**Hand-over after the visit to the city police procurement office**

Guards at ministry gates and stadium car parks still search under parked cars with a mirror on a pole, standing beside what may be a bomb. They want a remote-controlled under-vehicle inspection robot that sends pictures and sound to a hand console. The console is a separate lot. They will tender for about 100 robots a year.

What they need:

- One view straight up at the chassis while driving. A second view that the operator aims from straight down, through level, to straight up; level to up within 2 s. It must see in the dark.
- Travel in any direction, sideways too, and turning on the spot. 1.5 m/s straight ahead.
- Ramps of 15 % with a 3 kg sensor on its back.
- Nothing rigid above 130 mm. Anything taller must yield when it touches a car.
- 440 x 440 mm at most, for the lockers in their vans. 20 mm free under the body for gravel and cable covers.
- 8 kg at most, carried in one hand.
- Four hours on a charge. 80 m of range in the open.
- Rain and splashes (IP54), oil and diesel on the ground, 0 to 40 °C.
- It will roll off 100 mm kerbs and hit tyres and posts at full speed, and must carry on.
- Their own workshop does repairs with hand tools. A wheel change may take five minutes. Spares must be obtainable for ten years.

The lowest compliant bid wins, so factory cost should stay under €2,800 a robot, and all tooling together under €30,000.

We have milling, turning, sheet metal, welding and electronics assembly in house, and regular suppliers for castings, extrusions, plastic and rubber mouldings, printed parts, gears, springs and coatings.

**Design reasoning**

**Getting about under a car**

1. **Load cases.** I calculate with 7 kg, plus the 3 kg sensor. Each wheel then stands on 25 N. For the 100 mm kerb I estimate 720 N on one wheel, still to be tested. A full-speed hit that stops the robot in 5 mm gives 1.7²/(2 × 0.005) = 290 m/s², or 29 g.

2. **Four omni wheels on the corners, axles at 45°.** Tracks can't move sideways. Mecanum wheels can, but they come in left and right versions, and a 104 mm wheel at 220 rpm gives them only 1.2 m/s. At 45° the same wheel gives 1.2/cos 45° = 1.7 m/s, and one spare fits every corner. The 104 mm diameter uses most of the 130 mm height.

3. **Drive torque.** The ramp with the sensor takes 10 × 9.81 × 0.148 = 14.5 N. That is 14.5/(4 × 0.707) × 0.052 = 0.27 N m a wheel. A 20 W motor with a 27:1 planetary gearhead is rated at 0.4 N m, which leaves a third for rolling friction.

4. **An axle of its own for each wheel.** With the wheel on the gearhead's 8 mm shaft, the kerb would bend it with 720 × 54/50 = 780 MPa. So a tempered stainless axle runs in two bearings 22.4 mm apart, one in the corner wall and one in the motor mount. Its weakest section, the 10 mm end, sees 720 × 43.5/98 = 320 MPa. An Oldham coupling passes on little but torque: the gearhead's shaft stands free in an 8.5 mm bore. The mount sits in a 39 mm register, cut in the same set-up as the wall's bearing seat, so the two seats line up without adjustment.

5. **Rollers.** Each wheel has two rows of nine, staggered by 20°, so one row takes over as the other's roller lifts. The rubber is nitrile because of oil and diesel. The rollers turn on brass sleeves and plain pins, which cost less than 72 pairs of ball bearings.

**A flat body that holds everything in line**

6. **One milled shell.** A die-casting tool of this size would swallow the tooling budget at 100 a year. A folded sheet box has no thickness for bearing seats. So I mill 6061 from a 310 x 296 x 75 mm block. The price is waste: the block weighs 18.6 kg. Corner walls are 6.5 mm round the drives, side walls 2.5 mm above the cover screws, and the deck 2 mm.

7. **Battery in the middle, motors round it.** The pack holds 22.2 V × 6 Ah = 133 Wh. It hangs in foam in a sheet tray between the four diagonal motors. A 29 g stop loads the tray with 0.8 × 290 = 230 N, so padded walls reach 14 mm above the pack's middle and four deck posts back them.

**Aiming the second view**

8. **A camera drum in a notch at the front.** Fixed cameras would need at least three views and more radio channels. One 72 mm drum covers the range, and stands 26 mm ahead of the body so that it sees down and up past the edges. A second camera looks up through the deck. No fixed lamp reaches the ground under the drum, so a white LED turns with it, 22 mm beside its camera.

9. **The servo rides inside the drum.** Beside the notch there are 6 mm from the axis to the inside of the front wall, just half the servo's width, with nothing left for play. Inside the drum, the servo pushes against a stub axle that a slip clutch holds still. If the 0.45 kg drum is 10 mm out of balance, it needs 0.45 × 9.81 × 0.01 = 0.04 N m. The drive is rated at 0.2. The clutch slips at 130 N × 0.25 × (4.5 + 4.8 mm) = 0.3 N m, below the servo's 0.35, so a knock spares the gears. A pin stops the drum 3° past each end.

**Water, heat and leads**

10. **Seals.** The cover closes on a 1.5 mm cord of nitrile sponge that runs inboard of its screws. Injected polysulphide seals the drum's cheeks, O-rings the handle, front lamps and clutch stub, and nitrile washers the rear fittings. Silicone would swell in fuel in these places. A membrane vent evens out pressure.

11. **Heat.** Each motor bridge loses up to 2.5 W. It goes through a thermal pad into a 14 mm deck post; the pad costs 2.5 × 0.0012/(6 × 0.000154) = 3 K.

12. **Leads.** The drum's camera and servo share an eight-circuit slip ring, so no lead twists. The drum's LED needs no circuit of its own, since it draws on the camera's supply. Driver boards lie beside their motors. Coaxial leads stay at the rear, where three aerials stand 15 mm outside the metal body. The long one is a sprung whip.

13. **Bought to catalogue sizes:** gearmotors, bearings, servo, slip ring, cameras, radios, battery, switch, sockets and screws, for ten years of spares.

**Making**

- Shell, cheeks, drum halves, handle: milled 6061, anodised. Inside corners suit stout cutters. The drum's bearing seats are bored with the halves screwed together.
- Hubs, motor mounts, lamp posts, bezels: turned 6061, then drilled or milled.
- Axles (420), stubs (303), brass sleeves, acetal coupling rings: turned, then milled where they have flats or slots.
- Cover, battery tray, servo bracket (5052), clutch plate (304): laser-cut; tray and bracket bent.
- Carrier halves, 1,600 a year: moulded in PA6-GF30 with 1° of draft. One shape serves all sixteen places.
- Rollers, 7,200 a year: nitrile moulded on the sleeve.
- Pads cut from foam; circuit boards etched and reflowed.

**Assembly and service**

1. Bond the windows; fit handle, lamps, top camera and rear fittings.
2. Stick on the thermal pads; screw up boards and radios.
3. Build the drum with its cheeks and set the clutch on the bench. Slide the unit in from below, screw it and inject the seals.
4. Build each drive on the bench, push it into its register from inside and screw it from outside.
5. Hang the battery, plug in the leads, close the cover with twelve screws.
6. Push on the wheels, one M4 screw each; fit the aerials.

A wheel comes off with its one screw; for the battery, the cover comes off, the pack's leads and those under the tray are unplugged and the tray is unscrewed.

**Check against the brief**

- Views: met; 90° each way, at 60°/s, so 1.5 s of the allowed 2 s from level to up. Whether the lens is sharp straight down, 30 mm from the ground, isn't shown; its near focus is to be worked out. A microphone is fitted.
- Seeing in the dark: met straight down. The drum's LED gives 30 lm, or 30/π = 9.5 cd along its axis. From 27.5 mm up and 22 mm aside, it puts 9.5 × 0.0275²/(0.0275² + 0.022²)² = 4,700 lx on the ground below the camera, where an office has 500. Glare from wet ground is to be tested. Two lamps shine ahead and two up; those views are to be tested.
- Any direction, and turning on the spot: met, as all four axles point to the centre.
- 1.5 m/s: 1.7 m/s at 220 rpm. That the 24 V motors keep up the needed 195 rpm as the 22.2 V pack empties isn't shown; to be worked out from their curves.
- 15 % ramp with 3 kg: met straight up, 0.27 of 0.4 N m before rolling friction. Diagonally only two wheels pull, with 0.38 N m each. That leaves 0.02 for rolling friction, so the motors' heat above their rating is to be worked out, then tested.
- 130 mm height: met, 114 mm at the long aerial's stiff foot. The whip above it reaches 231 mm and bends.
- 440 mm square: met, 395 x 395 mm over the wheels; the longer motor mounts will take some of the 45 mm left.
- 20 mm under the body: met, 25 mm; the hub flanges clear 21 mm.
- 8 kg: met on the estimate of 6 to 7 kg; to be weighed with the larger bearings.
- Carried in one hand: not yet met. There is a handle on one side, but its 77 mm opening is narrower than a man's hand and must be lengthened.
- 3 kg on the deck: met; 30 N at mid-span bends it by 0.17 × 30 × 177²/(70,000 × 2³) = 0.3 mm. Even on a point it causes only 3 × 30 × 7/(2π × 2²) = 25 MPa, and 6061-T6 yields at 276.
- Four hours: 133/27.5 = 4.8 h on the estimated mean draw and 4.2 h at full light (31.5 W), both with the drum's LED; to be tested, also at 0 °C, where the pack gives less. Full light takes 126 of the 133 Wh, so cold or age calls for a larger pack or dimmed lamps.
- 80 m range: to be tested.
- IP54: to be tested. The drum's seam and the motor mounts rely on a film of sealant.
- Oil and diesel: the tyres, the cover's cord and the rear washers are nitrile, and the cheeks' sealant is a polysulphide; to be tested.
- 0 to 40 °C: to be tested, driver boards first.
- 100 mm kerb: missed at the bearings. The axle's 320 MPa is below the 500 MPa yield of 420 tempered to QT700, but its step to 10 mm is drawn sharp and needs a radius. The wall bearing sees 720 × 73/22.4 = 2.3 kN against a static rating near 1.5 kN, so its races may be marked. The mount's smaller bearing, at 720 × 50.6/22.4 = 1.6 kN, is overloaded too. That is the price of small, cheap catalogue bearings; both must give way to larger ones, with static ratings well above the loads at their new spacing. These need a wider and longer mount, and the body must grow with it, since the motors have no room to move inward. Rollers, pins and carriers are to be tested. The cover strikes the kerb's edge before the front wheels land; what its 2 mm sheet can take must be calculated.
- Full-speed hits: missed at the drum's bearings; the rest is to be tested. The wheels meet a wall first, but a narrow post meets the drum, with 7 × 290 = 2.0 kN. Each drum bearing then sees 1.0 kN, above its static rating of about 0.8 kN, so the drum needs larger bearings or a guard.
- Five-minute wheel change, hand tools: to be tested.
- Ten years of spares: served by catalogue parts; supply to be confirmed.
- €2,800 and €30,000: not costed. The milled body, the two moulded wheel parts, the identical wheels and the plain roller sleeves serve them.

**Open points**

The model that follows doesn't have the larger wheel bearings yet, nor the radius on the axle, the drum's larger bearings or guard, and the longer handle. They hold up its release, and the shell grows with the wheel bearings.

design.py (build123d, millimetres) builds the pieces and their assembly, and ends with product, the parts list, where each made piece names the folder of its shop programs. Its other words: bodies: what moves as one, the first standing still; joins: how the copies of a body hold; joints: a tree, each at 0 in the pose drawn; loops: pins that close a linkage; couples: gears, screws, belts and cables; rolls: how it runs on the floor; cables: drawn only; order: each copy with the way it comes from, and how far; show: about six seconds of the product at work; along: threaded on before the wire is fixed; carries: the load of its use; yearly: how many are made in a year; spec: the ratings, loads, sizes and flows of such a product; drives: what moves each axis; tools: tool points with their payload. Part 1 of 3:

FILE: design.py
"""Under-vehicle inspection robot: four omni wheels, an upward camera and a tilting camera drum.
The drum looks toward -y; left and right are the robot's own, so its left side is +x."""

import math

from build123d import *


# ---- Shell
HALF_W, HALF_L = 155, 148
CLEARANCE, COVER_T, DECK_Z = 25, 2, 102
RIM_Z = CLEARANCE + COVER_T
BEVEL = 10
STEP, STEP_AT = 10, 76  # each side steps in by a quarter circle before the corner
CORNER_CUT = 34
CORNER_SUM = HALF_W + HALF_L - 2 * STEP - CORNER_CUT  # x + y along a corner wall
CORNER_R = CORNER_SUM / math.sqrt(2)  # centre to a corner wall
NOTCH_X, NOTCH_Y, NOTCH_R = 34.5, -97.5, 3
RING_D, RING_W, RING_DEPTH = 125, 1.5, 0.5
WALL, CORNER_WALL, DECK_T = 4, 6.5, 2
SIDE_WALL, BAY_Z, BAY_L, BAY_R = 2.5, 38, 156, 16.5  # the side walls are undercut above the cover screws
BAY_X, CORNER_BAY_Z = 56, 77  # so are the set-back walls beside the corners, and the corner walls above the motor mounts
CEILING_Z = DECK_Z - DECK_T
BOSS_Z, BOSS_D, LEDGE = 91, 7, 11
ROOM_R, CEILING_R = 11, 8.5  # inside corners
PAD_X, PAD_Y, PAD_GAP_X = 62, 90, 25.5  # solid pad under the top lamps and camera, pocketed between them
CORD_D, GROOVE_W, GROOVE_DEPTH, CORD_X, CORD_BEND = 1.5, 2, 1.1, 44, 2.5  # the cord is squeezed 27%
CORD_JOG = (-117.5, -112.5)  # y from where to where it swerves round a cheek's cover screw
SCREW_IN = 4.5  # cover screws from the edge
COVER_SCREWS = [(sx * x, sy * y) for x, y in ((71, HALF_L - SCREW_IN), (HALF_W - SCREW_IN, 71)) for sx in (1, -1) for sy in (1, -1)]
COVER_SCREWS += [(HALF_W - SCREW_IN, 0), (SCREW_IN - HALF_W, 0)]

# ---- Threads and screw holes
PITCH = {2: 0.4, 2.5: 0.45, 3: 0.5, 4: 0.7, 5: 0.8}
CLEAR = {2: 2.4, 2.5: 2.9, 3: 3.4, 5: 5.5}
M3_DEPTH, M2_DEPTH, SINK_D = 7.5, 5.5, 6.8

# ---- Top camera and lamps
TOP_Y, TOP_LAMP_X = 107.5, 47
WINDOW_T, CAMERA_WINDOW_D, LAMP_WINDOW_D, WINDOW_PLAY = 1.5, 15, 21, 0.2
APERTURE_D, LEAD_IN = 13, 0.4  # a 120 degree view needs an aperture of 11.2
LENS_BORE, LENS_BORE_DEPTH = 15, 8.7
CAMERA_SIZE, CAMERA_PITCH, LENS_H, SPACER_H = 32, 28, 18, 9.5  # 32 mm board camera with an M12 lens
LAMP_BORE, COB_D, COB_T = 18, 17, 1.5
POST_H, POST_FLANGE_D, POST_FLANGE_T, POST_PITCH, POST_PLAY = 6, 34, 2.5, 26, 0.1
LEAD_D, BUSH_WALL, LEAD_BUSH_L, STUB_BUSH_L = 3, 0.5, 9, 14  # the LEDs' lead holes, and the bushes that guard the leads
LED_NOTCH, COB_LEAD_AT, STAR_LEAD_AT = 2.4, 6.5, 4.5  # each lead hole lies off the axis, under the notch beside the LED's pads
RUBBER_TIGHT = 0.2  # bushes over their holes

# ---- Front lamps
LAMP_X, LAMP_Z = 59.5, 60
BEZEL_D, BEZEL_L, BEZEL_BORE, BEZEL_FOOT, BEZEL_PITCH, BEZEL_NOTCH = 24, 9, 12, 2, 20, 4.4
BEZEL_EDGE, BEZEL_HOLE, DOME_D, DOME_H = 1.5, 2.2, 15.5, 3.5
BEZEL_GROOVES, BEZEL_GROOVE_W, BEZEL_GROOVE_DEPTH = (2.5, 5), 0.7, 0.4
STAR_D, STAR_T, STAR_SEAT = 14, 1.6, 2  # the bezel stays clear of the pads
BEZEL_RING_BORE = 14.5  # an O-ring under each bezel, between the LED and the screws
LAMP_LEAD_D, POTTING_L = 1.8, 7  # each lead is potted in the wall

# ---- Handle
HANDLE_Z, HANDLE_H, HANDLE_OUT, HANDLE_BAR = 58, 16, 38, 5
HANDLE_HALF, HANDLE_OPENING, HANDLE_FOOT, HANDLE_TIP = 53, 38.5, 15, 38.5
HANDLE_IN_R, HANDLE_OUT_R, HANDLE_EDGE = 4.5, 4, 0.8
HANDLE_SCREW_Y, M5_DEPTH = 45.5, 11.5
ORING_BORE, ORING_CORD, ORING_SEAT = 6, 1, 0.75  # an O-ring in each foot; every O-ring has this cord and is squeezed 25%

# ---- Rear wall: (x, z) of each fitting
SHORT_ANTENNAS, LONG_ANTENNA = [(-27, 65), (-9, 65)], (3, 47)
ANTENNA_OUT, SHORT_TOP, LONG_BASE_TOP, LONG_TOP = 15, 105, 111, 231
SMA_D, SMA_HOLE = 6.35, 6.5  # SMA bulkhead, 1/4-36
SWITCH_AT, FUSE_AT, CHARGE_AT = (-36, 43), (40, 43), (36, 67)
VENT_AT, SIGNAL_AT = (-47, 70), (17, 72)  # breather and charge lamp
SWITCH_D, SOCKET_D, SIGNAL_D, PANEL_PLAY = 16, 12, 8, 0.2  # M16 x 1, M12 x 1 and M8 x 0.75 panel threads
VENT_D, VENT_PITCH, VENT_L = 12, 1, 6  # M12 x 1, tapped in the wall
SMA_FLANGE, SWITCH_HEAD, SOCKET_HEAD, SIGNAL_HEAD = 11, 19, 15, 11
GASKET_T, GASKET_FITTED = 1, 0.8  # a sealing washer under each of these, squeezed 20%

# ---- Drum, cheeks and stub axles
DRUM_Y, DRUM_Z, DRUM_R, DRUM_X = -138, 63, 36, 33
DRUM_EDGE, SEAM = 0.5, 0.4
DRUM_END, DRUM_ROOM_Z, DRUM_ROOM_Y, DRUM_ROOM_R = 4, 22, 24.5, 5.5
DRUM_ROOM_X = DRUM_X - DRUM_END
DRUM_SCREW_X, DRUM_SCREW_Z, DRUM_SEAT_Y, DRUM_SINK_D, DRUM_TAP = 18, 25.5, 20, 5, 6.5
DOWEL_D, DOWEL_L, DOWEL_Z, DOWEL_SLIP, DOWEL_PRESS = 3, 8, 28, 3.03, 2.98
LENS_WINDOW_Y = 34
MIC_X, MIC_PORT = -22, 2
MIC_D, MIC_H, MIC_Y = 6, 2.7, 33
DRUM_LED_X, DRUM_LED_D, DRUM_LED_H, DRUM_LED_Y, DRUM_LED_WAY = 22, 8, 3.5, 32, 2  # it lies just under the drum's skin, its lead in a hole behind it
BEARING_D, BEARING_BORE, BEARING_W, BEARING_FLANGE_D, BEARING_FLANGE_T = 19, 10, 5, 21, 1  # F6800
BEARING_SEAT = 19.01  # middle of H7, bored with the halves screwed together, so that they can't pinch the rings
TILT, STOP_R, STOP_OVER, STOP_DEPTH, STOP_D, STOP_PRESS, STOP_PLAY = 90, 15, 3, 3, 4, 3.98, 0.5
CHEEK_X, CHEEK_LAP, CHEEK_WEB, CHEEK_PLAY = 48.5, 4, 4, 0.2
CHEEK_SCREW_X, CHEEK_SCREW_Z = 43, (35, 55, 75)
CHEEK_COVER_SCREW = (NOTCH_X + SCREW_IN, -108)
CHEEK_RIM, LEDGE_SCREW, LEDGE_TAP, DRIVER_WAY = 4, (45, -122), 7, 7  # a screw draws each cheek up to the ledge
CHEEK_DOWEL, DOWEL_SLOT = (45, -112), (3.05, 4)  # a dowel in a slot of the ledge sets each cheek sideways
SEAL_X, SEAL_DEPTH = NOTCH_X + CHEEK_LAP + GROOVE_W / 2, 1.2  # the channel round each cheek
SEAL_BESIDE, SEAL_PAST, SEAL_BEND = 3.5, 4, 1.5  # it passes the three front screws on the bay's side, and leaves them outside
STUB_D, STUB_TIGHT, STUB_PLAY, STUB_BORE, COLLAR_D, COLLAR_T = 8, 0.04, 0.05, 5, 12, 0.5
STUB_L, STUB_END = CHEEK_X - NOTCH_X, 6
JOURNAL_D = BEARING_BORE - 0.008  # middle of g5: the inner rings stand still under their load and keep all their clearance
FORK_D, FORK_AT, FORK_T, FORK_SLOT, FORK_ROOT = 26, 7, 3, 4.03, 8.5  # the slotted stub's flange
STUB_RING_BORE, STUB_GROOVE_W, STUB_GROOVE_AT = 6.5, 1.3, 3  # an O-ring seals the slotted stub in its cheek
# Slip clutch: 130 N on two phenolic washers (friction 0.25, at radii of 4.5 and 4.8) hold the slotted stub to 0.3 N m, under the servo's 0.35
CLUTCH_NM, CLUTCH_D, CLUTCH_BORE, FRICTION_T, CLUTCH_PLATE_T = 0.3, 11, 8.1, 0.3, 1.5
KEY_FLATS, KEY_PLAY, KEY_L, KEY_END = 6, 0.15, 2, STUB_L + 1.5  # two flats on the stub's end turn the clutch plate
SPIGOT_D, SPIGOT_L, SPIGOT_THREAD = 5, 9, 7.5  # M5
SPRINGS, SPRING_D, SPRING_BORE, SPRING_T, SPRING_FITTED = 3, 10, 5.2, 0.4, 0.58  # DIN 2093 B 10, 0.7 high when free
SLIP_D, SLIP_L, SLIP_SEAT, SLIP_PLAY, SLIP_ROTOR_D, SLIP_ROTOR_L = 6.5, 13.5, 5, 0.1, 4, 3  # capsule slip ring
SPLINE_D, HORN_BOSS_D, HORN_H, HORN_T, HORN_R, HORN_TIP_D = 4.9, 7, 4.5, 2.5, 10, 5
BALL_D, BALL_H, SERVO_PLAY = 4, 4, 0.3
SERVO_X, SERVO_H, SERVO_W, SERVO_Z0, SERVO_Z1 = -17.5, 27.5, 12, -6, 17  # 12 mm micro servo
EAR_X, EAR_T, EAR_HOLES = -8.5, 2, (-8.5, 19.5)
BRACKET_T, BRACKET_END, BRACKET_Z0, BRACKET_Z1, BRACKET_TIP = 2, 19, -12.5, 21.5, -4
BRACKET_SCREWS, BRACKET_TAP = [(14.5, -4), (14.5, 10)], 5

# ---- Wheels: angle of the axle in plan, and how far the wheel is turned
WHEELS = {"front left": (315, 356), "rear left": (45, 264), "rear right": (135, 271), "front right": (225, 88)}
WHEEL_R, ROLLERS, ROW_W = 52, 9, 21
ROLLER_D, ROLLER_L, ROLLER_EDGE = 19, 19, 1
ROLLER_AT = WHEEL_R - ROLLER_D / 2
SLEEVE_D, SLEEVE_L, SLEEVE_BORE = 5, 21, 3.15
PIN_D, PIN_L, PIN_SEAT, PIN_PLAY = 3, 26, 3.05, 0.25
SPOKE_TIP, SPOKE_TIP_T, SPOKE_ROOT = 49, 5.5, 34
SLOT_W, SLOT_FLOOR, SLOT_R = 21.4, 32.3, 2.5
BOLT_R, BOLT_SINK_D = 27, 6.5  # for DIN 7985 M3 heads, 6 across
BOLT_L, BOLT_SINK, DRAW_L, DRAW_SINK = 40, 5, 45, 3  # six screws end flush with the flange; three longer ones sit higher
RECESS_ROOT, RECESS_TIP, RECESS_W, RECESS_FLOOR, RECESS_R = 35.5, 47, 8.2, 3.5, 0.8  # in the back of each spoke
CORE_R, CORE_HUB_R, CARRIER_T, BOLT_BOSS_D, DRAFT = 30, 10.5, 2.5, 6.6, 1
CORE_STEP_R, CORE_FILLET = 21.5, 0.6
PEG_D, PEG_H, PEG_R, PEG_HOLE = 3, 1.5, 16, 3.2  # two rows only close on each other when they are staggered
HUB_D, HUB_GAP, HUB_NECK, HUB_FLANGE_D, HUB_FLANGE_T, HUB_SCREW_AT = 16, 4, 12, 62, 3, 6
HUB_BORE_DEPTH, HUB_HOLLOW, HUB_PLAY, HUB_RECESS_D, HUB_RECESS = 25, 50, 0.1, 44, 1
HUB_IN, HUB_L = CORNER_R + HUB_GAP, HUB_NECK + 2 * ROW_W + HUB_FLANGE_T
WHEEL_IN = HUB_IN + HUB_NECK

# ---- 36 mm planetary gearmotor: 22 mm pilot, four M3 on a 28 mm circle, 8 mm shaft with a 3 mm cross hole
MOTOR_D, GEARHEAD_L, MOTOR_L, RATIO = 36, 33, 50, 27
PILOT_D, PILOT_L, MOTOR_PCD = 22, 2, 28
SHAFT_D, SHAFT_L, CROSS_HOLE, CROSS_Z = 8, 20, 3.05, 16.5
PLUG_LEAN = 15  # the motor's socket looks up, and so far toward its driver board

# ---- Motor mount and axle: two bearings carry each wheel, and the gearhead only turns it. z = 0 is the gearhead's face
WALL_PCD = 33
REGISTER_D, REGISTER_DEPTH, REGISTER_PLAY = 39, 2, 0.04  # a recess in the corner wall centres the mount on the wall's bearing seat
WALL_SEAT, WALL_TAP = CORNER_WALL - REGISTER_DEPTH, 8
MOUNT_D, MOUNT_L, MOUNT_BASE, MOUNT_ROOM_D, MOUNT_WEB_D, MOUNT_WINDOW = REGISTER_D - REGISTER_PLAY, 26.5, 8, 26, 19, 14
AXLE_D, MAIN_D, MAIN_W, TAIL_D, TAIL_W = 12, 24, 6, 21, 5  # bearings F6901 and 6801
MAIN_FLANGE_D, MAIN_FLANGE_T, FLANGE_ROOM_D = 26.5, 1.5, 27  # the F6901's flange lies between wall and mount
END_FLOAT, SHOULDER_PLAY = 0.1, 0.2
MAIN_Z, TAIL_Z = MOUNT_L - END_FLOAT - MAIN_FLANGE_T, MOUNT_BASE - TAIL_W
AXLE_START, AXLE_STEP, AXLE_COLLAR_D, AXLE_EDGE = PILOT_L + 0.5, MOUNT_L + WALL_SEAT + HUB_GAP, 16, 0.3
SEAT_TIGHT, SHOULDER_D, SHOULDER_L = 0.005, 14.5, 1  # middle of k5; each shoulder meets its bearing's inner ring only
AXLE_END_D, AXLE_END_L, AXLE_PLAY, AXLE_FLAT_AT, AXLE_FLAT_L = 10, 24, 0.02, 4.5, 6
# Oldham coupling: the gearhead's shaft stands free in the axle's bore and slides along a cross pin; the pin's ring slides across it on the axle's flats.
# It takes 0.25 of offset, and the gearhead feels only its friction, about 12 N at rated torque
AXLE_BORE, AXLE_BORE_DEPTH, AXLE_FLATS, AXLE_FLATS_END, PIN_WAY = 8.5, 18, 12.4, 21.5, 4
COUPLING_D, COUPLING_L, COUPLING_BORE, COUPLING_R, COUPLING_PLAY = 24, 9, 17.8, 2.2, 0.1
DRIVE_PIN_L, DRIVE_PIN_PRESS, DRIVE_PIN_TURN = 22, 2.97, 45
FACE_R = CORNER_R - WALL_SEAT - MOUNT_L

# ---- Battery, boards and radios, all hung from the deck
BATTERY_L, BATTERY_W, BATTERY_H = 150, 50, 50
FOAM_T, FOAM_FITTED, SIDE_PAD, SIDE_PAD_Z = 3, 2, (36, 36), 22.5  # soft foam, about 15 kPa as fitted
BATTERY_Z = CEILING_Z - FOAM_FITTED - BATTERY_H
TRAY_Z = BATTERY_Z - FOAM_FITTED
TRAY_X, TRAY_Y = BATTERY_L / 2 + FOAM_FITTED, BATTERY_W / 2 + FOAM_FITTED  # inside of the legs and lips
TRAY_T, TRAY_LEG_W, TRAY_END, TRAY_LIP_L, TRAY_LIP_H = 1.5, 42, 91, 148, 14
# Four padded walls hold the pack fore and aft, to well above its middle; beside the boards each has an ear, which a post of the deck backs
TRAY_WALL_X, TRAY_WALL_H, TRAY_EAR_X, TRAY_EAR_H, TRAY_R = 32, 41, 60, 51, 2.5
BACKSTOP_X, BACKSTOP_D, BACKSTOP_PLAY, BACKSTOP_EDGE = 70, 6, 0.3, 1
TRAY_HOLE = 3.6
LOCK_D, LOCK_BORE, LOCK_T = 7, 3.4, 2.2  # a pair of M3 wedge-locking washers under each tray screw
TRAY_SCREWS = [(x, y) for x in (-86, 86) for y in (-14, 14)]
BOARD_T = 1.6
MAIN_BOARD, MAIN_HOLES, MAIN_Y = (106, 50), (96, 26), 54  # power board behind the battery, control board before it
DRIVER_BOARD, DRIVER_HOLES, DRIVER_X = (36, 86), (26, 76), 109.5
BRIDGE_Y, HEAT_POST_D = 16, 14  # a post of the deck takes the heat of each H-bridge from the back of its board
GAP_PAD_T, GAP_PAD_FITTED = 1.5, 1.2  # through a thermal pad, squeezed 20%
RADIO_X, RADIO_Y, RADIO_PITCH, RADIO_SIZE, RADIO_EAR = 112, 63.5, 36, (27, 36, 12), 2  # both screws clear of the rear motors
SHELF_X, SHELF_Y = 123, 59  # the ledge reaches in over each radio's outer ear
# Where the sockets stand on each board, in its own coordinates
POWER_SOCKETS = {"battery": (-10, -13), "link": (10, -19), "left drivers": (-30, -18), "right drivers": (30, -18), "switch": (0, 19),
                 "charge": (-16, 19), "left lamp": (-40, 20), "right lamp": (33, 20), "video": (-48, 0), "thermistor": (-20, -13.6), "signal": (-39, -11.6)}
CONTROL_SOCKETS = {"link": (8, 19), "receiver": (-9, 19), "left drivers": (-30, 19), "right drivers": (30, 19),
                   "left lamp": (-34, -20), "right lamp": (34, -20), "servo": (-18, -20)}
DRIVER_SOCKETS = {"supply": (11, 0), "signals": (-13, 0), "motor A": (0, 28), "motor B": (0, -28)}

UP = (Align.CENTER, Align.CENTER, Align.MIN)
DOWN = (Align.CENTER, Align.CENTER, Align.MAX)


def grid(width, length, x=0, y=0):
    return [(x + sx * width / 2, y + sy * length / 2) for sx in (-1, 1) for sy in (-1, 1)]


def polar(radius, degrees):
    return radius * math.cos(math.radians(degrees)), radius * math.sin(math.radians(degrees))


BOARD_BOSSES = [*grid(*MAIN_HOLES, y=MAIN_Y), *grid(*MAIN_HOLES, y=-MAIN_Y), *grid(*DRIVER_HOLES, x=DRIVER_X), *grid(*DRIVER_HOLES, x=-DRIVER_X)]
RADIO_BOSSES = [(s * RADIO_X + e * RADIO_PITCH / 2, RADIO_Y) for s in (1, -1) for e in (-1, 1)]
BOSSES = BOARD_BOSSES + RADIO_BOSSES + TRAY_SCREWS
BACKSTOPS = grid(2 * BACKSTOP_X, 2 * (TRAY_Y + TRAY_T + BACKSTOP_PLAY) + BACKSTOP_D)
HEAT_POSTS = grid(2 * DRIVER_X, 2 * BRIDGE_Y)
POST_SCREWS = [(s * TOP_LAMP_X, TOP_Y + e * POST_PITCH / 2) for s in (1, -1) for e in (-1, 1)]
CAMERA_HOLES = grid(CAMERA_PITCH, CAMERA_PITCH)
MOTOR_HOLES = [polar(MOTOR_PCD / 2, a) for a in (45, 135, 225, 315)]
WALL_HOLES = [polar(WALL_PCD / 2, a) for a in (0, 90, 180, 270)]
BOLT_ANGLES = [k * 360 / ROLLERS for k in range(ROLLERS)]
DRAW_ANGLES = BOLT_ANGLES[1::3]
DRUM_SCREWS = grid(2 * DRUM_SCREW_X, 2 * DRUM_SCREW_Z)
ALL_COVER_SCREWS = COVER_SCREWS + [(s * CHEEK_COVER_SCREW[0], CHEEK_COVER_SCREW[1]) for s in (1, -1)]


def facing(x, y, z, way):
    """A place whose z axis points along "+X", "-Y" and so on."""
    turn = {"+Z": (0, 0, 0), "-Z": (0, 180, 0), "+X": (0, 90, 0), "-X": (0, -90, 0), "+Y": (-90, 0, 0), "-Y": (90, 0, 0)}
    return Pos(x, y, z) * Rot(*turn[way])


def axle(angle, out):
    """A place on a wheel's axis, so far from the centre: z points outward, x down."""
    return Rot(0, 0, angle) * Pos(out, 0, WHEEL_R) * Rot(0, 90, 0)


def hole(d, depth):
    Cylinder(d / 2, depth, align=DOWN, mode=Mode.SUBTRACT)


def tapped(size, depth):
    """A blind thread, with two pitches of core hole under it."""
    hole(size, depth)
    hole(size - PITCH[size], depth + 2 * PITCH[size])


def lead_in(d):
    Cone(d / 2 - 0.5, d / 2 + LEAD_IN, LEAD_IN + 0.5, align=DOWN, mode=Mode.SUBTRACT)


def reamed(d, depth):
    """A blind reamed hole, with its lead-in and the drilled hole under it."""
    hole(d, depth)
    hole(round(d - 0.2, 1), depth + 0.7)
    lead_in(d)


def both_sides(points):
    return [*points, *[(-x, y) for x, y in reversed(points)]]


def four_corners(points):
    return both_sides([*points, *[(x, -y) for x, y in reversed(points)]])[::-1]


# ================================================================ Body
def cutouts(grow=0):
    """What is taken from the rectangle, each grown by so much: eight steps, four corners and the notch."""
    size, places = 100, []
    for sx, sy in grid(2, 2):
        for x, y in ((STEP_AT, HALF_L - STEP), (HALF_W - STEP, STEP_AT)):
            places.append((Pos(sx * (x + size / 2), sy * (y + size / 2)), size, STEP))
        places.append((Rot(0, 0, math.degrees(math.atan2(sy, sx))) * Pos(CORNER_R + size / 2, 0), size, 1))
    places.append((Pos(0, NOTCH_Y - size / 2), 2 * NOTCH_X, NOTCH_R))
    shapes = []
    for place, width, radius in places:
        with BuildSketch() as cut:
            with Locations(place):
                RectangleRounded(width + 2 * grow, size + 2 * grow, radius + grow)
        shapes.append(cut.sketch)
    return shapes


def body_plan():
    """Shell and cover seen from above."""
    with BuildSketch() as plan:
        Rectangle(2 * HALF_W, 2 * HALF_L)
        for cut in cutouts():
            add(cut, mode=Mode.SUBTRACT)
    return plan.sketch


def room_plan():
    """The main pocket, thickened for the cover screws."""
    x, y, diagonal = HALF_W - WALL, HALF_L - WALL, CORNER_SUM - CORNER_WALL * math.sqrt(2)
    quarter = [(STEP_AT - 2 * STEP, y), (STEP_AT, y - STEP), (diagonal - y + STEP, y - STEP), (x - STEP, diagonal - x + STEP),
               (x - STEP, STEP_AT), (x, STEP_AT - 2 * STEP), (x, 15), (x - 7, 5)]
    with BuildSketch() as plan:
        Polygon(*four_corners(quarter), align=None)
        fillet(plan.vertices(), ROOM_R)
        with Locations((0, NOTCH_Y + WALL / 2)):
            Rectangle(2 * (NOTCH_X + CHEEK_LAP), WALL, mode=Mode.SUBTRACT)
    return plan.sketch


def corner_bays(corner_wall):
    """The undercuts that thin the set-back walls, and leave the corner walls so thick.."""
    x, y, diagonal = HALF_W - STEP - SIDE_WALL, HALF_L - STEP - SIDE_WALL, CORNER_SUM - corner_wall * math.sqrt(2)
    with BuildSketch() as plan:
        Polygon((BAY_X, -y), (diagonal - y, -y), (x, x - diagonal), (x, diagonal - x), (diagonal - y, y), (BAY_X, y), align=None)
        fillet(plan.vertices(), BAY_R)
        mirror(about=Plane.YZ)
    return plan.sketch


def ceiling_plan():
    """The pocket under the deck, inside the ledge that carries the bevel.."""
    x, y, diagonal = HALF_W - LEDGE, HALF_L - LEDGE - STEP, CORNER_SUM - LEDGE * math.sqrt(2)
    side = [(diagonal - y, y), (x - STEP, diagonal - x + STEP), (x - STEP, STEP_AT), (x, STEP_AT - 2 * STEP)]
    shelf = [side[0], (SHELF_X, diagonal - SHELF_X), (SHELF_X, SHELF_Y), (x, SHELF_Y)]
    half = [(PAD_X, PAD_Y), (PAD_X, y), *shelf, *[(a, -b) for a, b in reversed(side)], (CHEEK_X, -y), (CHEEK_X, NOTCH_Y + LEDGE)]
    with BuildSketch() as plan:
        Polygon(*both_sides(half)[::-1], align=None)
        fillet(plan.vertices(), CEILING_R)
        with Locations(*both_sides([(PAD_GAP_X, PAD_Y)])):
            SlotOverall(2 * (HALF_L - LEDGE - PAD_Y), 2 * CEILING_R, rotation=90)
        with Locations(*[(a, b) for a, b in BOSSES if abs(a) < SHELF_X]):
            Circle(BOSS_D / 2, mode=Mode.SUBTRACT)
        with Locations(*BACKSTOPS):
            Circle(BACKSTOP_D / 2, mode=Mode.SUBTRACT)
        with Locations(*HEAT_POSTS):
            Circle(HEAT_POST_D / 2, mode=Mode.SUBTRACT)
    return plan.sketch


def cord_line():
    """The middle of the cover seal: round the pocket, along the cheeks and behind the notch, inboard of every screw.."""
    side = [(SEAL_X, -HALF_L), (SEAL_X, CORD_JOG[0]), (CORD_X, CORD_JOG[1]), (CORD_X, NOTCH_Y + WALL / 2)]
    with BuildSketch() as plan:
        make_face(room_plan().face().outer_wire().offset_2d(WALL / 2).edges())
        Polygon(*both_sides(side), align=None, mode=Mode.SUBTRACT)
        fillet([v for v in plan.vertices() if abs(v.X) < CHEEK_X and v.Y < 0], CORD_BEND)
    return plan.sketch


def cord_band(width):
    line = cord_line().wire()
    with BuildSketch() as band:
        make_face(line.offset_2d(width / 2).edges())
        make_face(line.offset_2d(-width / 2).edges(), mode=Mode.SUBTRACT)
    return band.sketch


def dowel_slots():
    with BuildSketch() as plan:
        with Locations(*both_sides([CHEEK_DOWEL])):
            SlotOverall(DOWEL_SLOT[1], DOWEL_SLOT[0], rotation=90)
    return plan.sketch


def make_shell():
    with BuildPart() as shell:
        with BuildSketch(Plane.XY.offset(RIM_Z)):
            Rectangle(2 * HALF_W, 2 * HALF_L)
        extrude(amount=DECK_Z - RIM_Z)
        chamfer(shell.edges().group_by(Axis.Z)[-1], BEVEL)
        for wall, bevel in zip(cutouts(), cutouts(BEVEL)):
            extrude(wall, DECK_Z - BEVEL, mode=Mode.SUBTRACT)
            extrude(Plane(origin=(0, 0, DECK_Z)) * -bevel.face(), BEVEL, taper=45, mode=Mode.SUBTRACT)
        with BuildSketch(Plane.XY.offset(DECK_Z)):
            Circle((RING_D + RING_W) / 2)
            Circle((RING_D - RING_W) / 2, mode=Mode.SUBTRACT)
        extrude(amount=-RING_DEPTH, mode=Mode.SUBTRACT)
        # Pockets and seal groove, from below
        with BuildSketch(Plane.XY.offset(RIM_Z)):
            add(room_plan())
        extrude(amount=BOSS_Z - RIM_Z, mode=Mode.SUBTRACT)
        with BuildSketch(Plane.XY.offset(BAY_Z)):
            RectangleRounded(2 * (HALF_W - SIDE_WALL), BAY_L, BAY_R)
        extrude(amount=BOSS_Z - BAY_Z, mode=Mode.SUBTRACT)
        for z, corner_wall in ((BAY_Z, CORNER_WALL), (CORNER_BAY_Z, SIDE_WALL)):
            with BuildSketch(Plane.XY.offset(z)):
                add(corner_bays(corner_wall))
            extrude(amount=BOSS_Z - z, mode=Mode.SUBTRACT)
        with BuildSketch(Plane.XY.offset(BOSS_Z)):
            add(ceiling_plan())
        extrude(amount=CEILING_Z - BOSS_Z, mode=Mode.SUBTRACT)
        with Locations(*[facing(x, y, BOSS_Z, "-Z") for x, y in HEAT_POSTS]):
            hole(HEAT_POST_D + 2, GAP_PAD_FITTED)
        rims = shell.edges().filter_by(GeomType.CIRCLE)
        chamfer([e for e in rims if any(math.dist(e.arc_center, (x, y, BOSS_Z)) < 0.01 for x, y in BACKSTOPS)], BACKSTOP_EDGE)
        with BuildSketch(Plane.XY.offset(RIM_Z)):
            add(cord_band(GROOVE_W))
        extrude(amount=GROOVE_DEPTH, mode=Mode.SUBTRACT)
        with Locations(*[facing(x, y, RIM_Z, "-Z") for x, y in COVER_SCREWS], *[facing(x, y, BOSS_Z, "-Z") for x, y in BOSSES + POST_SCREWS]):
            tapped(3, M3_DEPTH)
        # The ledge over the cheeks
        with Locations(*[facing(x, y, BOSS_Z, "-Z") for x, y in both_sides([LEDGE_SCREW])]):
            tapped(3, LEDGE_TAP)
        with BuildSketch(Plane.XY.offset(BOSS_Z)):
            add(dowel_slots())
        extrude(amount=DOWEL_L / 2 + 0.5, mode=Mode.SUBTRACT)
        # Top lamps and camera
        with Locations((-TOP_LAMP_X, TOP_Y, DECK_Z), (TOP_LAMP_X, TOP_Y, DECK_Z)):
            hole(LAMP_WINDOW_D + WINDOW_PLAY, WINDOW_T)
            hole(LAMP_BORE, DECK_Z - BOSS_Z)
        with Locations(*[facing(s * TOP_LAMP_X, TOP_Y, BOSS_Z, "-Z") for s in (1, -1)]):
            lead_in(LAMP_BORE)
        with Locations((0, TOP_Y, DECK_Z)):
            hole(CAMERA_WINDOW_D + WINDOW_PLAY, WINDOW_T)
            hole(APERTURE_D, DECK_Z - BOSS_Z)
        with Locations(facing(0, TOP_Y, BOSS_Z, "-Z")):
            hole(LENS_BORE, LENS_BORE_DEPTH)
            with Locations(*CAMERA_HOLES):
                tapped(2, M2_DEPTH)
        # Corner walls
        with Locations(*[axle(angle, CORNER_R) for angle, _ in WHEELS.values()]):
            hole(MAIN_D, CORNER_WALL)  # H7, for the F6901
            with Locations(facing(0, 0, -WALL_SEAT, "-Z")):
                Cylinder(REGISTER_D / 2, REGISTER_DEPTH + 1, align=UP, mode=Mode.SUBTRACT)
                lead_in(MAIN_D)
            with Locations(*WALL_HOLES):
                hole(CLEAR[3], CORNER_WALL)
        # Front wall
        with Locations(*[facing(s * CHEEK_SCREW_X, -HALF_L, z, "-Y") for s in (1, -1) for z in CHEEK_SCREW_Z]):
            hole(CLEAR[3], WALL)
        with Locations(*[facing(s * LAMP_X, -HALF_L, LAMP_Z, "-Y") for s in (1, -1)]):
            with Locations((0, -STAR_LEAD_AT)):
                hole(LEAD_D, 2 * WALL)
            with Locations((BEZEL_PITCH / 2, 0), (-BEZEL_PITCH / 2, 0)):
                tapped(2, M2_DEPTH)
        # Rear wall
        for places, d in (([*SHORT_ANTENNAS, LONG_ANTENNA], SMA_HOLE), ([SWITCH_AT], SWITCH_D + PANEL_PLAY), ([FUSE_AT, CHARGE_AT], SOCKET_D + PANEL_PLAY),
                          ([SIGNAL_AT], SIGNAL_D + PANEL_PLAY), ([VENT_AT], VENT_D)):
            with Locations(*[facing(x, HALF_L, z, "+Y") for x, z in places]):
                hole(d, WALL)
        # Handle
        with Locations(*[facing(-HALF_W, s * HANDLE_SCREW_Y, HANDLE_Z, "-X") for s in (1, -1)]):
            hole(CLEAR[5], SIDE_WALL)
    return shell.part


def make_bottom_cover():
    with BuildPart() as cover:
        with BuildSketch():
            add(body_plan())
        extrude(amount=COVER_T)
        with Locations(*[facing(x, y, 0, "-Z") for x, y in ALL_COVER_SCREWS]):
            CounterSinkHole(CLEAR[3] / 2, SINK_D / 2, counter_sink_angle=90)
    return cover.part


def make_cover_seal():
    line = cord_line().wire()
    with BuildPart() as cord:
        with BuildSketch(Plane(line @ 0, z_dir=line % 0)):
            Circle(CORD_D / 2)
        sweep(path=line)
    return cord.part


def handle_plan():
    with BuildSketch() as plan:
        Polygon((0, HANDLE_HALF), (-HANDLE_FOOT, HANDLE_HALF), (-HANDLE_OUT, HANDLE_TIP),
                (-HANDLE_OUT, -HANDLE_TIP), (-HANDLE_FOOT, -HANDLE_HALF), (0, -HANDLE_HALF), align=None)
        fillet([v for v in plan.vertices() if v.X < 0], HANDLE_OUT_R)
        RectangleRounded(2 * (HANDLE_OUT - HANDLE_BAR), 2 * HANDLE_OPENING, HANDLE_IN_R, mode=Mode.SUBTRACT)
    return plan.sketch


def make_handle():
    with BuildPart() as handle:
        with BuildSketch():
            add(handle_plan())
        extrude(amount=HANDLE_H / 2, both=True)
        rims = handle.edges().group_by(Axis.Z)
        chamfer([e for e in rims[0] + rims[-1] if e.center().X < -1], HANDLE_EDGE)
        with Locations(*[facing(0, s * HANDLE_SCREW_Y, 0, "+X") for s in (1, -1)]):
            tapped(5, M5_DEPTH)
            hole(ORING_BORE + 2 * ORING_CORD, ORING_SEAT)
    return handle.part


# ================================================================ Camera drum: origin on its axis
def drum_half(side):
    """Half a barrel with its pocket and half bearing seats; side -1 is the front."""
    with BuildPart() as half:
        with BuildSketch(Plane.YZ):
            Circle(DRUM_R)
            Circle(BEARING_SEAT / 2, mode=Mode.SUBTRACT)
            with Locations((side * DRUM_R, 0)):
                Rectangle(2 * DRUM_R, 3 * DRUM_R, mode=Mode.INTERSECT)
        extrude(amount=DRUM_X, both=True)
        chamfer([e for e in half.edges().filter_by(GeomType.CIRCLE) if e.radius > BEARING_D], DRUM_EDGE)
        chamfer([e for e in half.edges().filter_by(Axis.X) if abs(e.center().Z) > DRUM_R - 1], SEAM)
        with BuildSketch(Plane.XZ):
            RectangleRounded(2 * DRUM_ROOM_X, 2 * DRUM_ROOM_Z, DRUM_ROOM_R)
        extrude(amount=-side * DRUM_ROOM_Y, mode=Mode.SUBTRACT)
        with Locations(*[facing(0, 0, s * DOWEL_Z, "+Y" if side < 0 else "-Y") for s in (1, -1)]):
            reamed(DOWEL_SLIP if side > 0 else DOWEL_PRESS, DOWEL_L / 2 + 0.5)
    return half.part


def make_drum_front():
    with BuildPart() as front:
        add(drum_half(-1))
        with Locations(facing(0, -DRUM_R, 0, "-Y")):
            hole(CAMERA_WINDOW_D + WINDOW_PLAY, DRUM_R - LENS_WINDOW_Y)
            hole(APERTURE_D, DRUM_R - DRUM_ROOM_Y)
            with Locations((MIC_X, 0)):
                hole(MIC_PORT, DRUM_R - DRUM_ROOM_Y)
            with Locations((DRUM_LED_X, 0)):
                hole(DRUM_LED_D + WINDOW_PLAY, DRUM_R - DRUM_LED_Y)
                hole(DRUM_LED_WAY, DRUM_R - DRUM_ROOM_Y)
        with Locations(facing(0, -DRUM_ROOM_Y, 0, "+Y")):
            hole(LENS_BORE, LENS_BORE_DEPTH)
            with Locations(*CAMERA_HOLES):
                tapped(2, M2_DEPTH)
            with Locations((MIC_X, 0)):
                hole(MIC_D + WINDOW_PLAY, MIC_Y - DRUM_ROOM_Y)
        with Locations(*[facing(x, 0, z, "+Y") for x, z in DRUM_SCREWS]):
            tapped(2.5, DRUM_TAP)
    return front.part


def make_drum_rear():
    with BuildPart() as rear:
        add(drum_half(1))
        with Locations(*[facing(x, DRUM_R, z, "+Y") for x, z in DRUM_SCREWS]):
            hole(DRUM_SINK_D, DRUM_R - DRUM_SEAT_Y)
            hole(CLEAR[2.5], DRUM_R)
        with Locations(*[facing(x, DRUM_ROOM_Y, z, "-Y") for x, z in BRACKET_SCREWS]):
            tapped(3, BRACKET_TAP)
        with Locations(facing(DRUM_X, STOP_R, 0, "+X")):
            hole(STOP_PRESS, DRUM_END)
            lead_in(STOP_PRESS)
    return rear.part


def cheek_plan():
    """The rebate takes the end of the notch's back wall.."""
    front, back, lap = WALL - HALF_L, NOTCH_Y + WALL, NOTCH_X + CHEEK_LAP + CHEEK_PLAY
    with BuildSketch() as plan:
        Polygon((NOTCH_X, front), (CHEEK_X, front), (CHEEK_X, back), (lap, back), (lap, NOTCH_Y - CHEEK_PLAY), (NOTCH_X, NOTCH_Y - CHEEK_PLAY), align=None)
    return plan.sketch


def seal_line(bottom, top):
    """The middle of the channel in a cheek's front edge, as x and z: it swerves round the three screws.."""
    x, low, high = CHEEK_SCREW_X + SEAL_BESIDE, CHEEK_SCREW_Z[0] - SEAL_PAST, CHEEK_SCREW_Z[-1] + SEAL_PAST
    with BuildLine(mode=Mode.PRIVATE) as line:
        FilletPolyline((SEAL_X, bottom), (SEAL_X, low), (x, low), (x, high), (SEAL_X, high), (SEAL_X, top), radius=SEAL_BEND)
    return line.wire()


def seal_channel(bottom):
    """Up a cheek's front edge, along its top and down its rebate, from the height bottom."""
    front, rear, line = WALL - HALF_L, NOTCH_Y + (WALL + GROOVE_W) / 2, seal_line(bottom, BOSS_Z)
    with BuildPart() as channel:
        with BuildSketch(Plane.XZ.offset(-front)):
            trace(line, GROOVE_W)
        extrude(amount=SEAL_DEPTH, dir=(0, 1, 0))
        with BuildSketch(Plane.YZ.offset(SEAL_X)):
            Polygon((rear, bottom), (rear, BOSS_Z), (front, BOSS_Z), (front, BOSS_Z - SEAL_DEPTH), (rear - GROOVE_W, BOSS_Z - SEAL_DEPTH), (rear - GROOVE_W, bottom), align=None)
        extrude(amount=GROOVE_W / 2, both=True)
    return channel.part


def cheek():
    """Side wall of the notch on the +x side, in the shell's coordinates.."""
    front, channel = WALL - HALF_L, seal_channel(RIM_Z)
    with BuildPart() as plate:
        with BuildSketch(Plane.XY.offset(RIM_Z)):
            add(cheek_plan())
        extrude(amount=BOSS_Z - RIM_Z)
        chamfer(plate.edges().group_by(Axis.Z)[-1], LEAD_IN)
        add(channel, mode=Mode.SUBTRACT)
        with BuildSketch(Plane.XY.offset(RIM_Z)):
            add(cord_band(GROOVE_W))
        extrude(amount=GROOVE_DEPTH, mode=Mode.SUBTRACT)
        with BuildSketch(Plane.YZ.offset(CHEEK_X)):
            add(cheek_pocket())
        extrude(amount=NOTCH_X + CHEEK_WEB + 1 - CHEEK_X, mode=Mode.SUBTRACT)
        with Locations((LEDGE_SCREW[0] - DRIVER_WAY / 2, LEDGE_SCREW[1], RIM_Z)):
            Box(CHEEK_X, DRIVER_WAY, DRUM_Z - RIM_Z, align=(Align.MIN, Align.CENTER, Align.MIN), mode=Mode.SUBTRACT)
        with Locations(facing(NOTCH_X, DRUM_Y, DRUM_Z, "-X")):
            hole(STUB_D, STUB_L)
            lead_in(STUB_D)
        with Locations(*[facing(CHEEK_SCREW_X, front, z, "-Y") for z in CHEEK_SCREW_Z], facing(*CHEEK_COVER_SCREW, RIM_Z, "-Z")):
            tapped(3, M3_DEPTH)
        with Locations((*LEDGE_SCREW, BOSS_Z)):
            hole(CLEAR[3], CHEEK_RIM)
        with Locations((*CHEEK_DOWEL, BOSS_Z)):
            hole(DOWEL_PRESS, CHEEK_RIM)
            lead_in(DOWEL_PRESS)
    return plate.part


def cheek_pocket():
    with BuildSketch() as plan:
        with Locations((DRUM_Y + 23, DRUM_Z)):
            RectangleRounded(32, 2 * (BOSS_Z - CHEEK_RIM - DRUM_Z), DRUM_ROOM_R)
    return plan.sketch


def stop_slot():
    """The stop pin meets its ends just past the tilt range.."""
    swing = TILT + STOP_OVER - math.degrees(STOP_PLAY / STOP_R)
    with BuildSketch() as plan:
        with BuildLine(mode=Mode.PRIVATE) as travel:
            CenterArc((DRUM_Y, DRUM_Z), STOP_R, -swing, 2 * swing)
        SlotArc(travel.wire(), STOP_D + 2 * STOP_PLAY)
    return plan.sketch


def make_left_cheek():
    with BuildPart() as plate:
        add(cheek())
        with BuildSketch(Plane.YZ.offset(NOTCH_X)):
            add(stop_slot())
        extrude(amount=STOP_DEPTH, mode=Mode.SUBTRACT)
    return plate.part


def make_right_cheek():
    with BuildPart() as plate:
        add(mirror(cheek(), Plane.YZ, mode=Mode.PRIVATE))
    return plate.part


def make_hollow_stub():
    """z = 0 is the cheek's face."""
    with BuildPart() as pin:
        Cylinder((STUB_D + STUB_TIGHT) / 2, STUB_L, align=DOWN)
        Cylinder(COLLAR_D / 2, COLLAR_T, align=UP)
        Cylinder(JOURNAL_D / 2, STUB_END, align=UP)  # seat of an F6800
        ends = pin.edges().filter_by(GeomType.CIRCLE).sort_by(Axis.Z)
        chamfer([ends[0], ends[-1]], LEAD_IN)
        Hole(STUB_BORE / 2)
        with Locations((0, 0, STUB_END)):
            hole(SLIP_D + SLIP_PLAY, SLIP_SEAT)
            lead_in(SLIP_D + SLIP_PLAY)
    return pin.part


def make_slotted_stub():
    """z = 0 is the cheek's face, in whose bore it can slip. The ball on the servo's horn runs in the radial slot.."""
    with BuildPart() as pin:
        with Locations((0, 0, FRICTION_T)):
            Cylinder((STUB_D - STUB_PLAY) / 2, KEY_END + FRICTION_T, align=DOWN)
            chamfer(pin.edges().sort_by(Axis.Z)[0], AXLE_EDGE)
            Cylinder(JOURNAL_D / 2, FORK_AT - FRICTION_T, align=UP)  # seat of an F6800; its shoulder is one face of the clutch
        with Locations((0, 0, -KEY_END)):
            Cylinder(SPIGOT_D / 2, SPIGOT_L, align=DOWN)
            chamfer(pin.edges().sort_by(Axis.Z)[0], 0.5)
            with GridLocations(KEY_FLATS + STUB_D, 0, 2, 1):
                Box(STUB_D, STUB_D, KEY_L, align=UP, mode=Mode.SUBTRACT)
        with BuildSketch(Plane.XY.offset(-STUB_GROOVE_AT)):
            Circle(STUB_D / 2)
            Circle(STUB_RING_BORE / 2, mode=Mode.SUBTRACT)
        extrude(amount=STUB_GROOVE_W / 2, both=True, mode=Mode.SUBTRACT)
        with BuildSketch(Plane.XY.offset(FORK_AT)):
            Circle(FORK_D / 2)
            with Locations((0, FORK_D / 2)):
                SlotCenterToCenter(FORK_D - 2 * FORK_ROOT, FORK_SLOT, rotation=90, mode=Mode.SUBTRACT)
        extrude(amount=FORK_T)
    return pin.part


def flatted(d, flats):
    """A circle with two flats, so far apart along x."""
    with BuildSketch() as plan:
        Circle(d / 2)
        Rectangle(flats, d, mode=Mode.INTERSECT)
    return plan.sketch


def make_clutch_plate():
    """It turns with the stub, so a slip can't undo the nut.."""
    with BuildPart() as plate:
        with BuildSketch():
            Circle(CLUTCH_D / 2)
            add(flatted(CLUTCH_BORE, KEY_FLATS + KEY_PLAY), mode=Mode.SUBTRACT)
        extrude(amount=CLUTCH_PLATE_T)
    return plate.part


def make_servo_bracket():
    """The servo needs no centring: its horn's ball slides in the stub's slot.."""
    t, outer = BRACKET_T, (EAR_X, DRUM_ROOM_Y)
    with BuildPart() as bracket:
        with BuildSketch(Plane.XY.offset(BRACKET_Z0)) as section:
            Polygon((EAR_X, BRACKET_TIP), (EAR_X + t, BRACKET_TIP), (EAR_X + t, DRUM_ROOM_Y - t), (BRACKET_END, DRUM_ROOM_Y - t),
                    (BRACKET_END, DRUM_ROOM_Y), outer, align=None)
            fillet(section.vertices().sort_by_distance((*outer, 0))[1], t)
            fillet(section.vertices().sort_by_distance((*outer, 0))[0], 2 * t)
        extrude(amount=BRACKET_Z1 - BRACKET_Z0)
        with Locations((EAR_X, 0, (SERVO_Z0 + SERVO_Z1) / 2)):
            Box(3 * t, SERVO_W + 2 * SERVO_PLAY, SERVO_Z1 - SERVO_Z0 + 2 * SERVO_PLAY, mode=Mode.SUBTRACT)
        with Locations(*[facing(EAR_X, 0, z, "-X") for z in EAR_HOLES]):
            hole(2, t)
        with Locations(*[facing(x, DRUM_ROOM_Y, z, "+Y") for x, z in BRACKET_SCREWS]):
            hole(CLEAR[3], t)
    return bracket.part


# ================================================================ Wheels: z along the axle
def make_motor_mount():
    """A base for the gearhead and the 6801, and four posts whose ends stand in the wall's register, round the F6901's flange.."""
    with BuildPart() as mount:
        Cylinder(MOUNT_D / 2, MOUNT_L, align=UP)
        chamfer(mount.edges().filter_by(GeomType.CIRCLE), 0.5)
        Hole(MOUNT_WEB_D / 2)
        with Locations(facing(0, 0, 0, "-Z")):
            hole(PILOT_D, PILOT_L + SHOULDER_PLAY)  # H7, for the gearhead's pilot
            lead_in(PILOT_D)
        with Locations((0, 0, MOUNT_L)):
            hole(FLANGE_ROOM_D, MOUNT_L - MAIN_Z + SHOULDER_PLAY)
            lead_in(FLANGE_ROOM_D)
            hole(MOUNT_ROOM_D, MOUNT_L - MOUNT_BASE)
            with PolarLocations(0, 2, 45, 180):
                Box(2 * MOUNT_D, MOUNT_WINDOW, MOUNT_L - MOUNT_BASE, align=DOWN, mode=Mode.SUBTRACT)
            with Locations(*WALL_HOLES):
                tapped(3, WALL_TAP)
        with Locations((0, 0, MOUNT_BASE)):
            hole(TAIL_D, TAIL_W)  # H7
            lead_in(TAIL_D)
            with Locations(*MOTOR_HOLES):
                hole(CLEAR[3], MOUNT_BASE)
    return mount.part


def axle_steps():
    """(diameter, from z, to z) of the two k5 bearing seats with their shoulders and the collar between them, and of the end that takes the hub."""
    seat, start, end = AXLE_D + SEAT_TIGHT, MOUNT_BASE + SHOULDER_L, MAIN_Z - SHOULDER_L
    return [(seat, AXLE_START, MOUNT_BASE), (SHOULDER_D, MOUNT_BASE, start), (AXLE_COLLAR_D, start, end), (SHOULDER_D, end, MAIN_Z), (seat, MAIN_Z, AXLE_STEP),
            (AXLE_END_D - AXLE_PLAY, AXLE_STEP, AXLE_STEP + AXLE_END_L)]

def make_axle():
    """Turned from quenched and tempered bar.."""
    with BuildPart() as shaft:
        for d, start, end in axle_steps():
            with Locations((0, 0, start)):
                Cylinder(d / 2, end - start, align=UP)
        rims = shaft.edges().filter_by(GeomType.CIRCLE).group_by(Axis.Z)
        chamfer([rims[k].sort_by(SortBy.RADIUS)[-1] for k in (0, -2, -1)], AXLE_EDGE)
        with Locations(facing(0, 0, AXLE_START, "-Z")):
            hole(AXLE_BORE, AXLE_BORE_DEPTH)  # clear of the gearhead's shaft
            lead_in(AXLE_BORE)
        with Locations(Rot(0, 0, DRIVE_PIN_TURN) * Pos(0, 0, AXLE_FLATS_END)), GridLocations(AXLE_FLATS + AXLE_COLLAR_D, 0, 2, 1):
            Box(AXLE_COLLAR_D, AXLE_COLLAR_D, AXLE_FLATS_END - MOUNT_BASE, align=DOWN, mode=Mode.SUBTRACT)
        with Locations(Rot(0, 0, DRIVE_PIN_TURN) * facing(0, 0, CROSS_Z, "+X")):
            Cylinder(PIN_WAY / 2, AXLE_COLLAR_D, mode=Mode.SUBTRACT)  # clear of the drive pin
        with Locations((AXLE_FLAT_AT, 0, AXLE_STEP + HUB_SCREW_AT)):
            Box(AXLE_D, AXLE_D, AXLE_FLAT_L, align=(Align.MIN, Align.CENTER, Align.CENTER), mode=Mode.SUBTRACT)
    return shaft.part


def coupling_slot():
    """It slides along y on the axle's flats.."""
    with BuildSketch() as plan:
        add(flatted(COUPLING_BORE, AXLE_FLATS + COUPLING_PLAY))
        fillet(plan.vertices(), COUPLING_R)
    return plan.sketch


def make_coupling_ring():
    """The Oldham coupling's floating member."""
    with BuildPart() as part:
        with BuildSketch():
            Circle(COUPLING_D / 2)
            add(coupling_slot(), mode=Mode.SUBTRACT)
        extrude(amount=COUPLING_L / 2, both=True)
        chamfer(part.faces().sort_by(Axis.Z)[-1].edges(), LEAD_IN)
        Cylinder(DRIVE_PIN_PRESS / 2, COUPLING_D + 1, rotation=(0, 90, 0), mode=Mode.SUBTRACT)
    return part.part


def make_hub():
    """z = 0 is the end that stops on the axle's shoulder."""
    with BuildPart() as hub:
        Cylinder((HUB_D - HUB_PLAY) / 2, HUB_L, align=UP)
        with Locations((0, 0, HUB_L)):
            Cylinder(HUB_FLANGE_D / 2, HUB_FLANGE_T, align=DOWN)
        ends = hub.edges().filter_by(GeomType.CIRCLE).sort_by(Axis.Z)
        chamfer(ends[0], 0.5)
        chamfer(ends[-1], 0.5)
        with Locations(facing(0, 0, 0, "-Z")):
            reamed(AXLE_END_D, HUB_BORE_DEPTH)  # H7
            hole(AXLE_END_D - 0.2, HUB_HOLLOW)
        with Locations(facing(HUB_D / 2, 0, HUB_SCREW_AT, "+X")):
            hole(4, HUB_D / 2)
        with Locations((0, 0, HUB_L)):
            hole(HUB_RECESS_D, HUB_RECESS)
            with PolarLocations(BOLT_R, ROLLERS):
                hole(3, HUB_FLANGE_T)
            with Locations(polar(PEG_R, 180 / ROLLERS)):
                hole(PEG_HOLE, HUB_FLANGE_T)
    return hub.part


def spoke_slope():
    """Section of what lies over the spokes' sloping backs."""
    high, far = ROW_W / 2, 2 * SPOKE_TIP - SPOKE_ROOT
    with BuildSketch(Plane.XZ) as section:
        Polygon((SPOKE_ROOT, high), (far, 2 * SPOKE_TIP_T - high), (far, high), align=None)
    return section.sketch


def spoke_recess():
    """The three-cornered hollow in a spoke's back."""
    with BuildPart() as recess:
        with BuildSketch(Plane.XY.offset(ROW_W / 2)) as mouth:
            Polygon((RECESS_ROOT, 0), (RECESS_TIP, -RECESS_W / 2), (RECESS_TIP, RECESS_W / 2), align=None)
            fillet(mouth.vertices(), RECESS_R)
        extrude(-mouth.sketch.face(), ROW_W / 2 - RECESS_FLOOR, taper=DRAFT)
    return recess.part


def make_carrier():
    """Half of one row; z = 0 is the face that meets the other half, and a spoke points along x."""
    high, lean, pitch = ROW_W / 2, math.tan(math.radians(DRAFT)), 360 / ROLLERS
    room, shelf, recess = high - CARRIER_T, high - CARRIER_T - BOLT_SINK, spoke_recess()
    with BuildPart() as half:
        with BuildSketch():
            RegularPolygon(SPOKE_TIP, ROLLERS, major_radius=False, rotation=pitch / 2)
        extrude(amount=high, taper=DRAFT)
        revolve(spoke_slope(), Axis.Z, mode=Mode.SUBTRACT)
        with BuildPart(mode=Mode.PRIVATE) as slot:
            with BuildSketch(Plane((-high * lean, 0, high), x_dir=(1, 0, 0), z_dir=(0, 0, -1))):
                RectangleRounded(ROLLER_D + 6, SLOT_W + 2 * high * lean, SLOT_R + high * lean, align=(Align.MIN, Align.CENTER))
            extrude(amount=high, taper=DRAFT)
        with PolarLocations(SLOT_FLOOR, ROLLERS, pitch / 2):
            add(slot.part, mode=Mode.SUBTRACT)
        with PolarLocations(0, ROLLERS):
            add(recess, mode=Mode.SUBTRACT)
        # Coring, bosses and pin seats
        Cone(CORE_R, CORE_R - shelf * lean, shelf, align=UP, mode=Mode.SUBTRACT)
        Cone(CORE_STEP_R, CORE_STEP_R - room * lean, room, align=UP, mode=Mode.SUBTRACT)
        Cone(CORE_HUB_R, CORE_HUB_R + room * lean, room, align=UP)
        with PolarLocations(BOLT_R, 2 * ROLLERS):
            Cone(BOLT_BOSS_D / 2, BOLT_BOSS_D / 2 + shelf * lean, shelf, align=UP)
        fillet(half.faces().filter_by(Plane.XY).filter_by_position(Axis.Z, shelf - 0.1, room + 0.1).edges(), CORE_FILLET)
        with PolarLocations(ROLLER_AT, ROLLERS, pitch / 2):
            Cylinder(PIN_SEAT / 2, PIN_L + 2 * PIN_PLAY, rotation=(90, 0, 0), mode=Mode.SUBTRACT)
        Cone(HUB_D / 2, HUB_D / 2 + high * lean / 2, high, align=UP, mode=Mode.SUBTRACT)
        with Locations((0, 0, high)):
            lead_in(HUB_D + 0.3)
            with PolarLocations(BOLT_R, 2 * ROLLERS):
                hole(CLEAR[3], high)
            for k in range(2 * ROLLERS):
                depth = DRAW_SINK if k * pitch / 2 in [-a % 360 for a in DRAW_ANGLES] else BOLT_SINK
                with Locations(polar(BOLT_R, k * pitch / 2)):
                    Cone(BOLT_SINK_D / 2, BOLT_SINK_D / 2 + depth * lean, depth, align=DOWN, mode=Mode.SUBTRACT)
            with Locations((PEG_R, 0)):
                Cone(PEG_D / 2, PEG_D / 2 - 0.2, PEG_H, align=UP)
            with Locations(polar(PEG_R, pitch / 2)):
                hole(PEG_HOLE, CARRIER_T)
    return half.part


def make_roller():
    """Its crown follows the wheel's rim."""
    end = math.sqrt(WHEEL_R**2 - (ROLLER_L / 2) ** 2) - ROLLER_AT
    with BuildPart() as roller:
        with BuildSketch(Plane.XZ) as section:
            with BuildLine():
                Polyline((end, -ROLLER_L / 2), (SLEEVE_D / 2, -ROLLER_L / 2), (SLEEVE_D / 2, ROLLER_L / 2), (end, ROLLER_L / 2))
                ThreePointArc((end, ROLLER_L / 2), (ROLLER_D / 2, 0), (end, -ROLLER_L / 2))
            make_face()
            fillet(section.vertices().group_by(Axis.X)[-1], ROLLER_EDGE)
        revolve(axis=Axis.Z)
    return roller.part


def make_roller_sleeve():
    with BuildPart() as sleeve:
        Cylinder(SLEEVE_D / 2, SLEEVE_L)
        Hole(SLEEVE_BORE / 2)
    return sleeve.part


# ================================================================ Lamps, tray and boards
def make_lamp_bezel():
    with BuildPart() as bezel:
        Cylinder(BEZEL_D / 2, BEZEL_L, align=UP)
        chamfer(bezel.edges().sort_by(Axis.Z)[-1], BEZEL_EDGE)
        Hole(BEZEL_BORE / 2)
        with Locations(facing(0, 0, 0, "-Z")):
            hole(STAR_D + WINDOW_PLAY, STAR_SEAT)
            hole(BEZEL_RING_BORE + 2 * ORING_CORD, ORING_SEAT)
        with BuildSketch(Plane.XZ):
            with Locations(*[(BEZEL_D / 2, z) for z in BEZEL_GROOVES]):
                Rectangle(2 * BEZEL_GROOVE_DEPTH, BEZEL_GROOVE_W)
        revolve(axis=Axis.Z, mode=Mode.SUBTRACT)
        with BuildSketch(Plane.XY.offset(BEZEL_FOOT)):
            with PolarLocations(BEZEL_PITCH / 2 + 2, 2):
                SlotCenterToCenter(4, BEZEL_NOTCH)
        extrude(amount=BEZEL_L, mode=Mode.SUBTRACT)
        with PolarLocations(BEZEL_PITCH / 2, 2):
            Hole(BEZEL_HOLE / 2)
    return bezel.part


def make_lamp_post():
    """Carries a top LED up to its window and leads its heat into the deck.."""
    with BuildPart() as post:
        Cylinder(POST_FLANGE_D / 2, POST_FLANGE_T, align=DOWN)
        Cylinder((LAMP_BORE - POST_PLAY) / 2, POST_H, align=UP)
        chamfer(post.edges().filter_by(GeomType.CIRCLE).sort_by(Axis.Z)[-1], LEAD_IN)
        with Locations((0, -COB_LEAD_AT)):
            Hole(LEAD_D / 2)
        with PolarLocations(POST_PITCH / 2, 2, 90):
            Hole(CLEAR[3] / 2)
    return post.part


def tray_side():
    """A long side as x and height, from the end of its bend: a low lip under the pack's leads, between two walls with their ears.."""
    x = TRAY_LIP_L / 2
    half = [(x, TRAY_T), (x, TRAY_EAR_H), (TRAY_EAR_X, TRAY_EAR_H), (TRAY_EAR_X, TRAY_WALL_H), (TRAY_WALL_X, TRAY_WALL_H), (TRAY_WALL_X, TRAY_LIP_H)]
    with BuildSketch() as side:
        Polygon(*both_sides(half), align=None)
        fillet([v for v in side.vertices() if v.Y > 2 * TRAY_T], TRAY_R)
    return side.sketch


def make_battery_tray():
    """z = 0 is the face that the lower pad lies on.."""
    t, x, y, top, side = TRAY_T, TRAY_X, TRAY_Y, BOSS_Z - TRAY_Z, tray_side()
    with BuildPart() as tray:
        with BuildSketch(Plane.XZ) as hat:
            half = [(x + t, -t), (x + t, top - t), (TRAY_END, top - t), (TRAY_END, top), (x, top), (x, 0)]
            Polygon(*both_sides(half), align=None)
            for corners, radius in (([half[1], half[5]], t), ([half[0], half[4]], 2 * t)):
                fillet([v for v in hat.vertices() if any(math.dist((abs(v.X), v.Y), c) < 0.01 for c in corners)], radius)
        extrude(amount=TRAY_LEG_W / 2, both=True)
        with BuildSketch(Plane.YZ) as channel:
            half = [(y + t, -t), (y + t, TRAY_LIP_H), (y, TRAY_LIP_H), (y, 0)]
            Polygon(*both_sides(half), align=None)
            fillet(channel.vertices().group_by(Axis.Y)[1], t)
            fillet(channel.vertices().group_by(Axis.Y)[0], 2 * t)
        extrude(amount=TRAY_LIP_L / 2, both=True)
        with BuildSketch(Plane.XZ.offset(y), Plane.XZ.offset(-y - t)):
            add(side)
        extrude(amount=t, dir=(0, -1, 0))
        with Locations(*[(a, b, top) for a, b in TRAY_SCREWS]):
            hole(TRAY_HOLE, t)
    return tray.part


def foam(length, width):
    with BuildPart() as pad:
        with BuildSketch():
            RectangleRounded(length, width, 3)
        extrude(amount=FOAM_T)
    return pad.part


def make_battery_pad():
    return foam(BATTERY_L - 20, BATTERY_W - 10)


def make_side_pad():
    return foam(*SIDE_PAD)


def board(size, holes):
    with BuildPart() as bare:
        with BuildSketch():
            RectangleRounded(*size, 3)
            with Locations(*grid(*holes)):
                Circle(1.6, mode=Mode.SUBTRACT)
        extrude(amount=BOARD_T)
    return bare.part


def make_power_board():
    return board(MAIN_BOARD, MAIN_HOLES)


def make_control_board():
    return board(MAIN_BOARD, MAIN_HOLES)
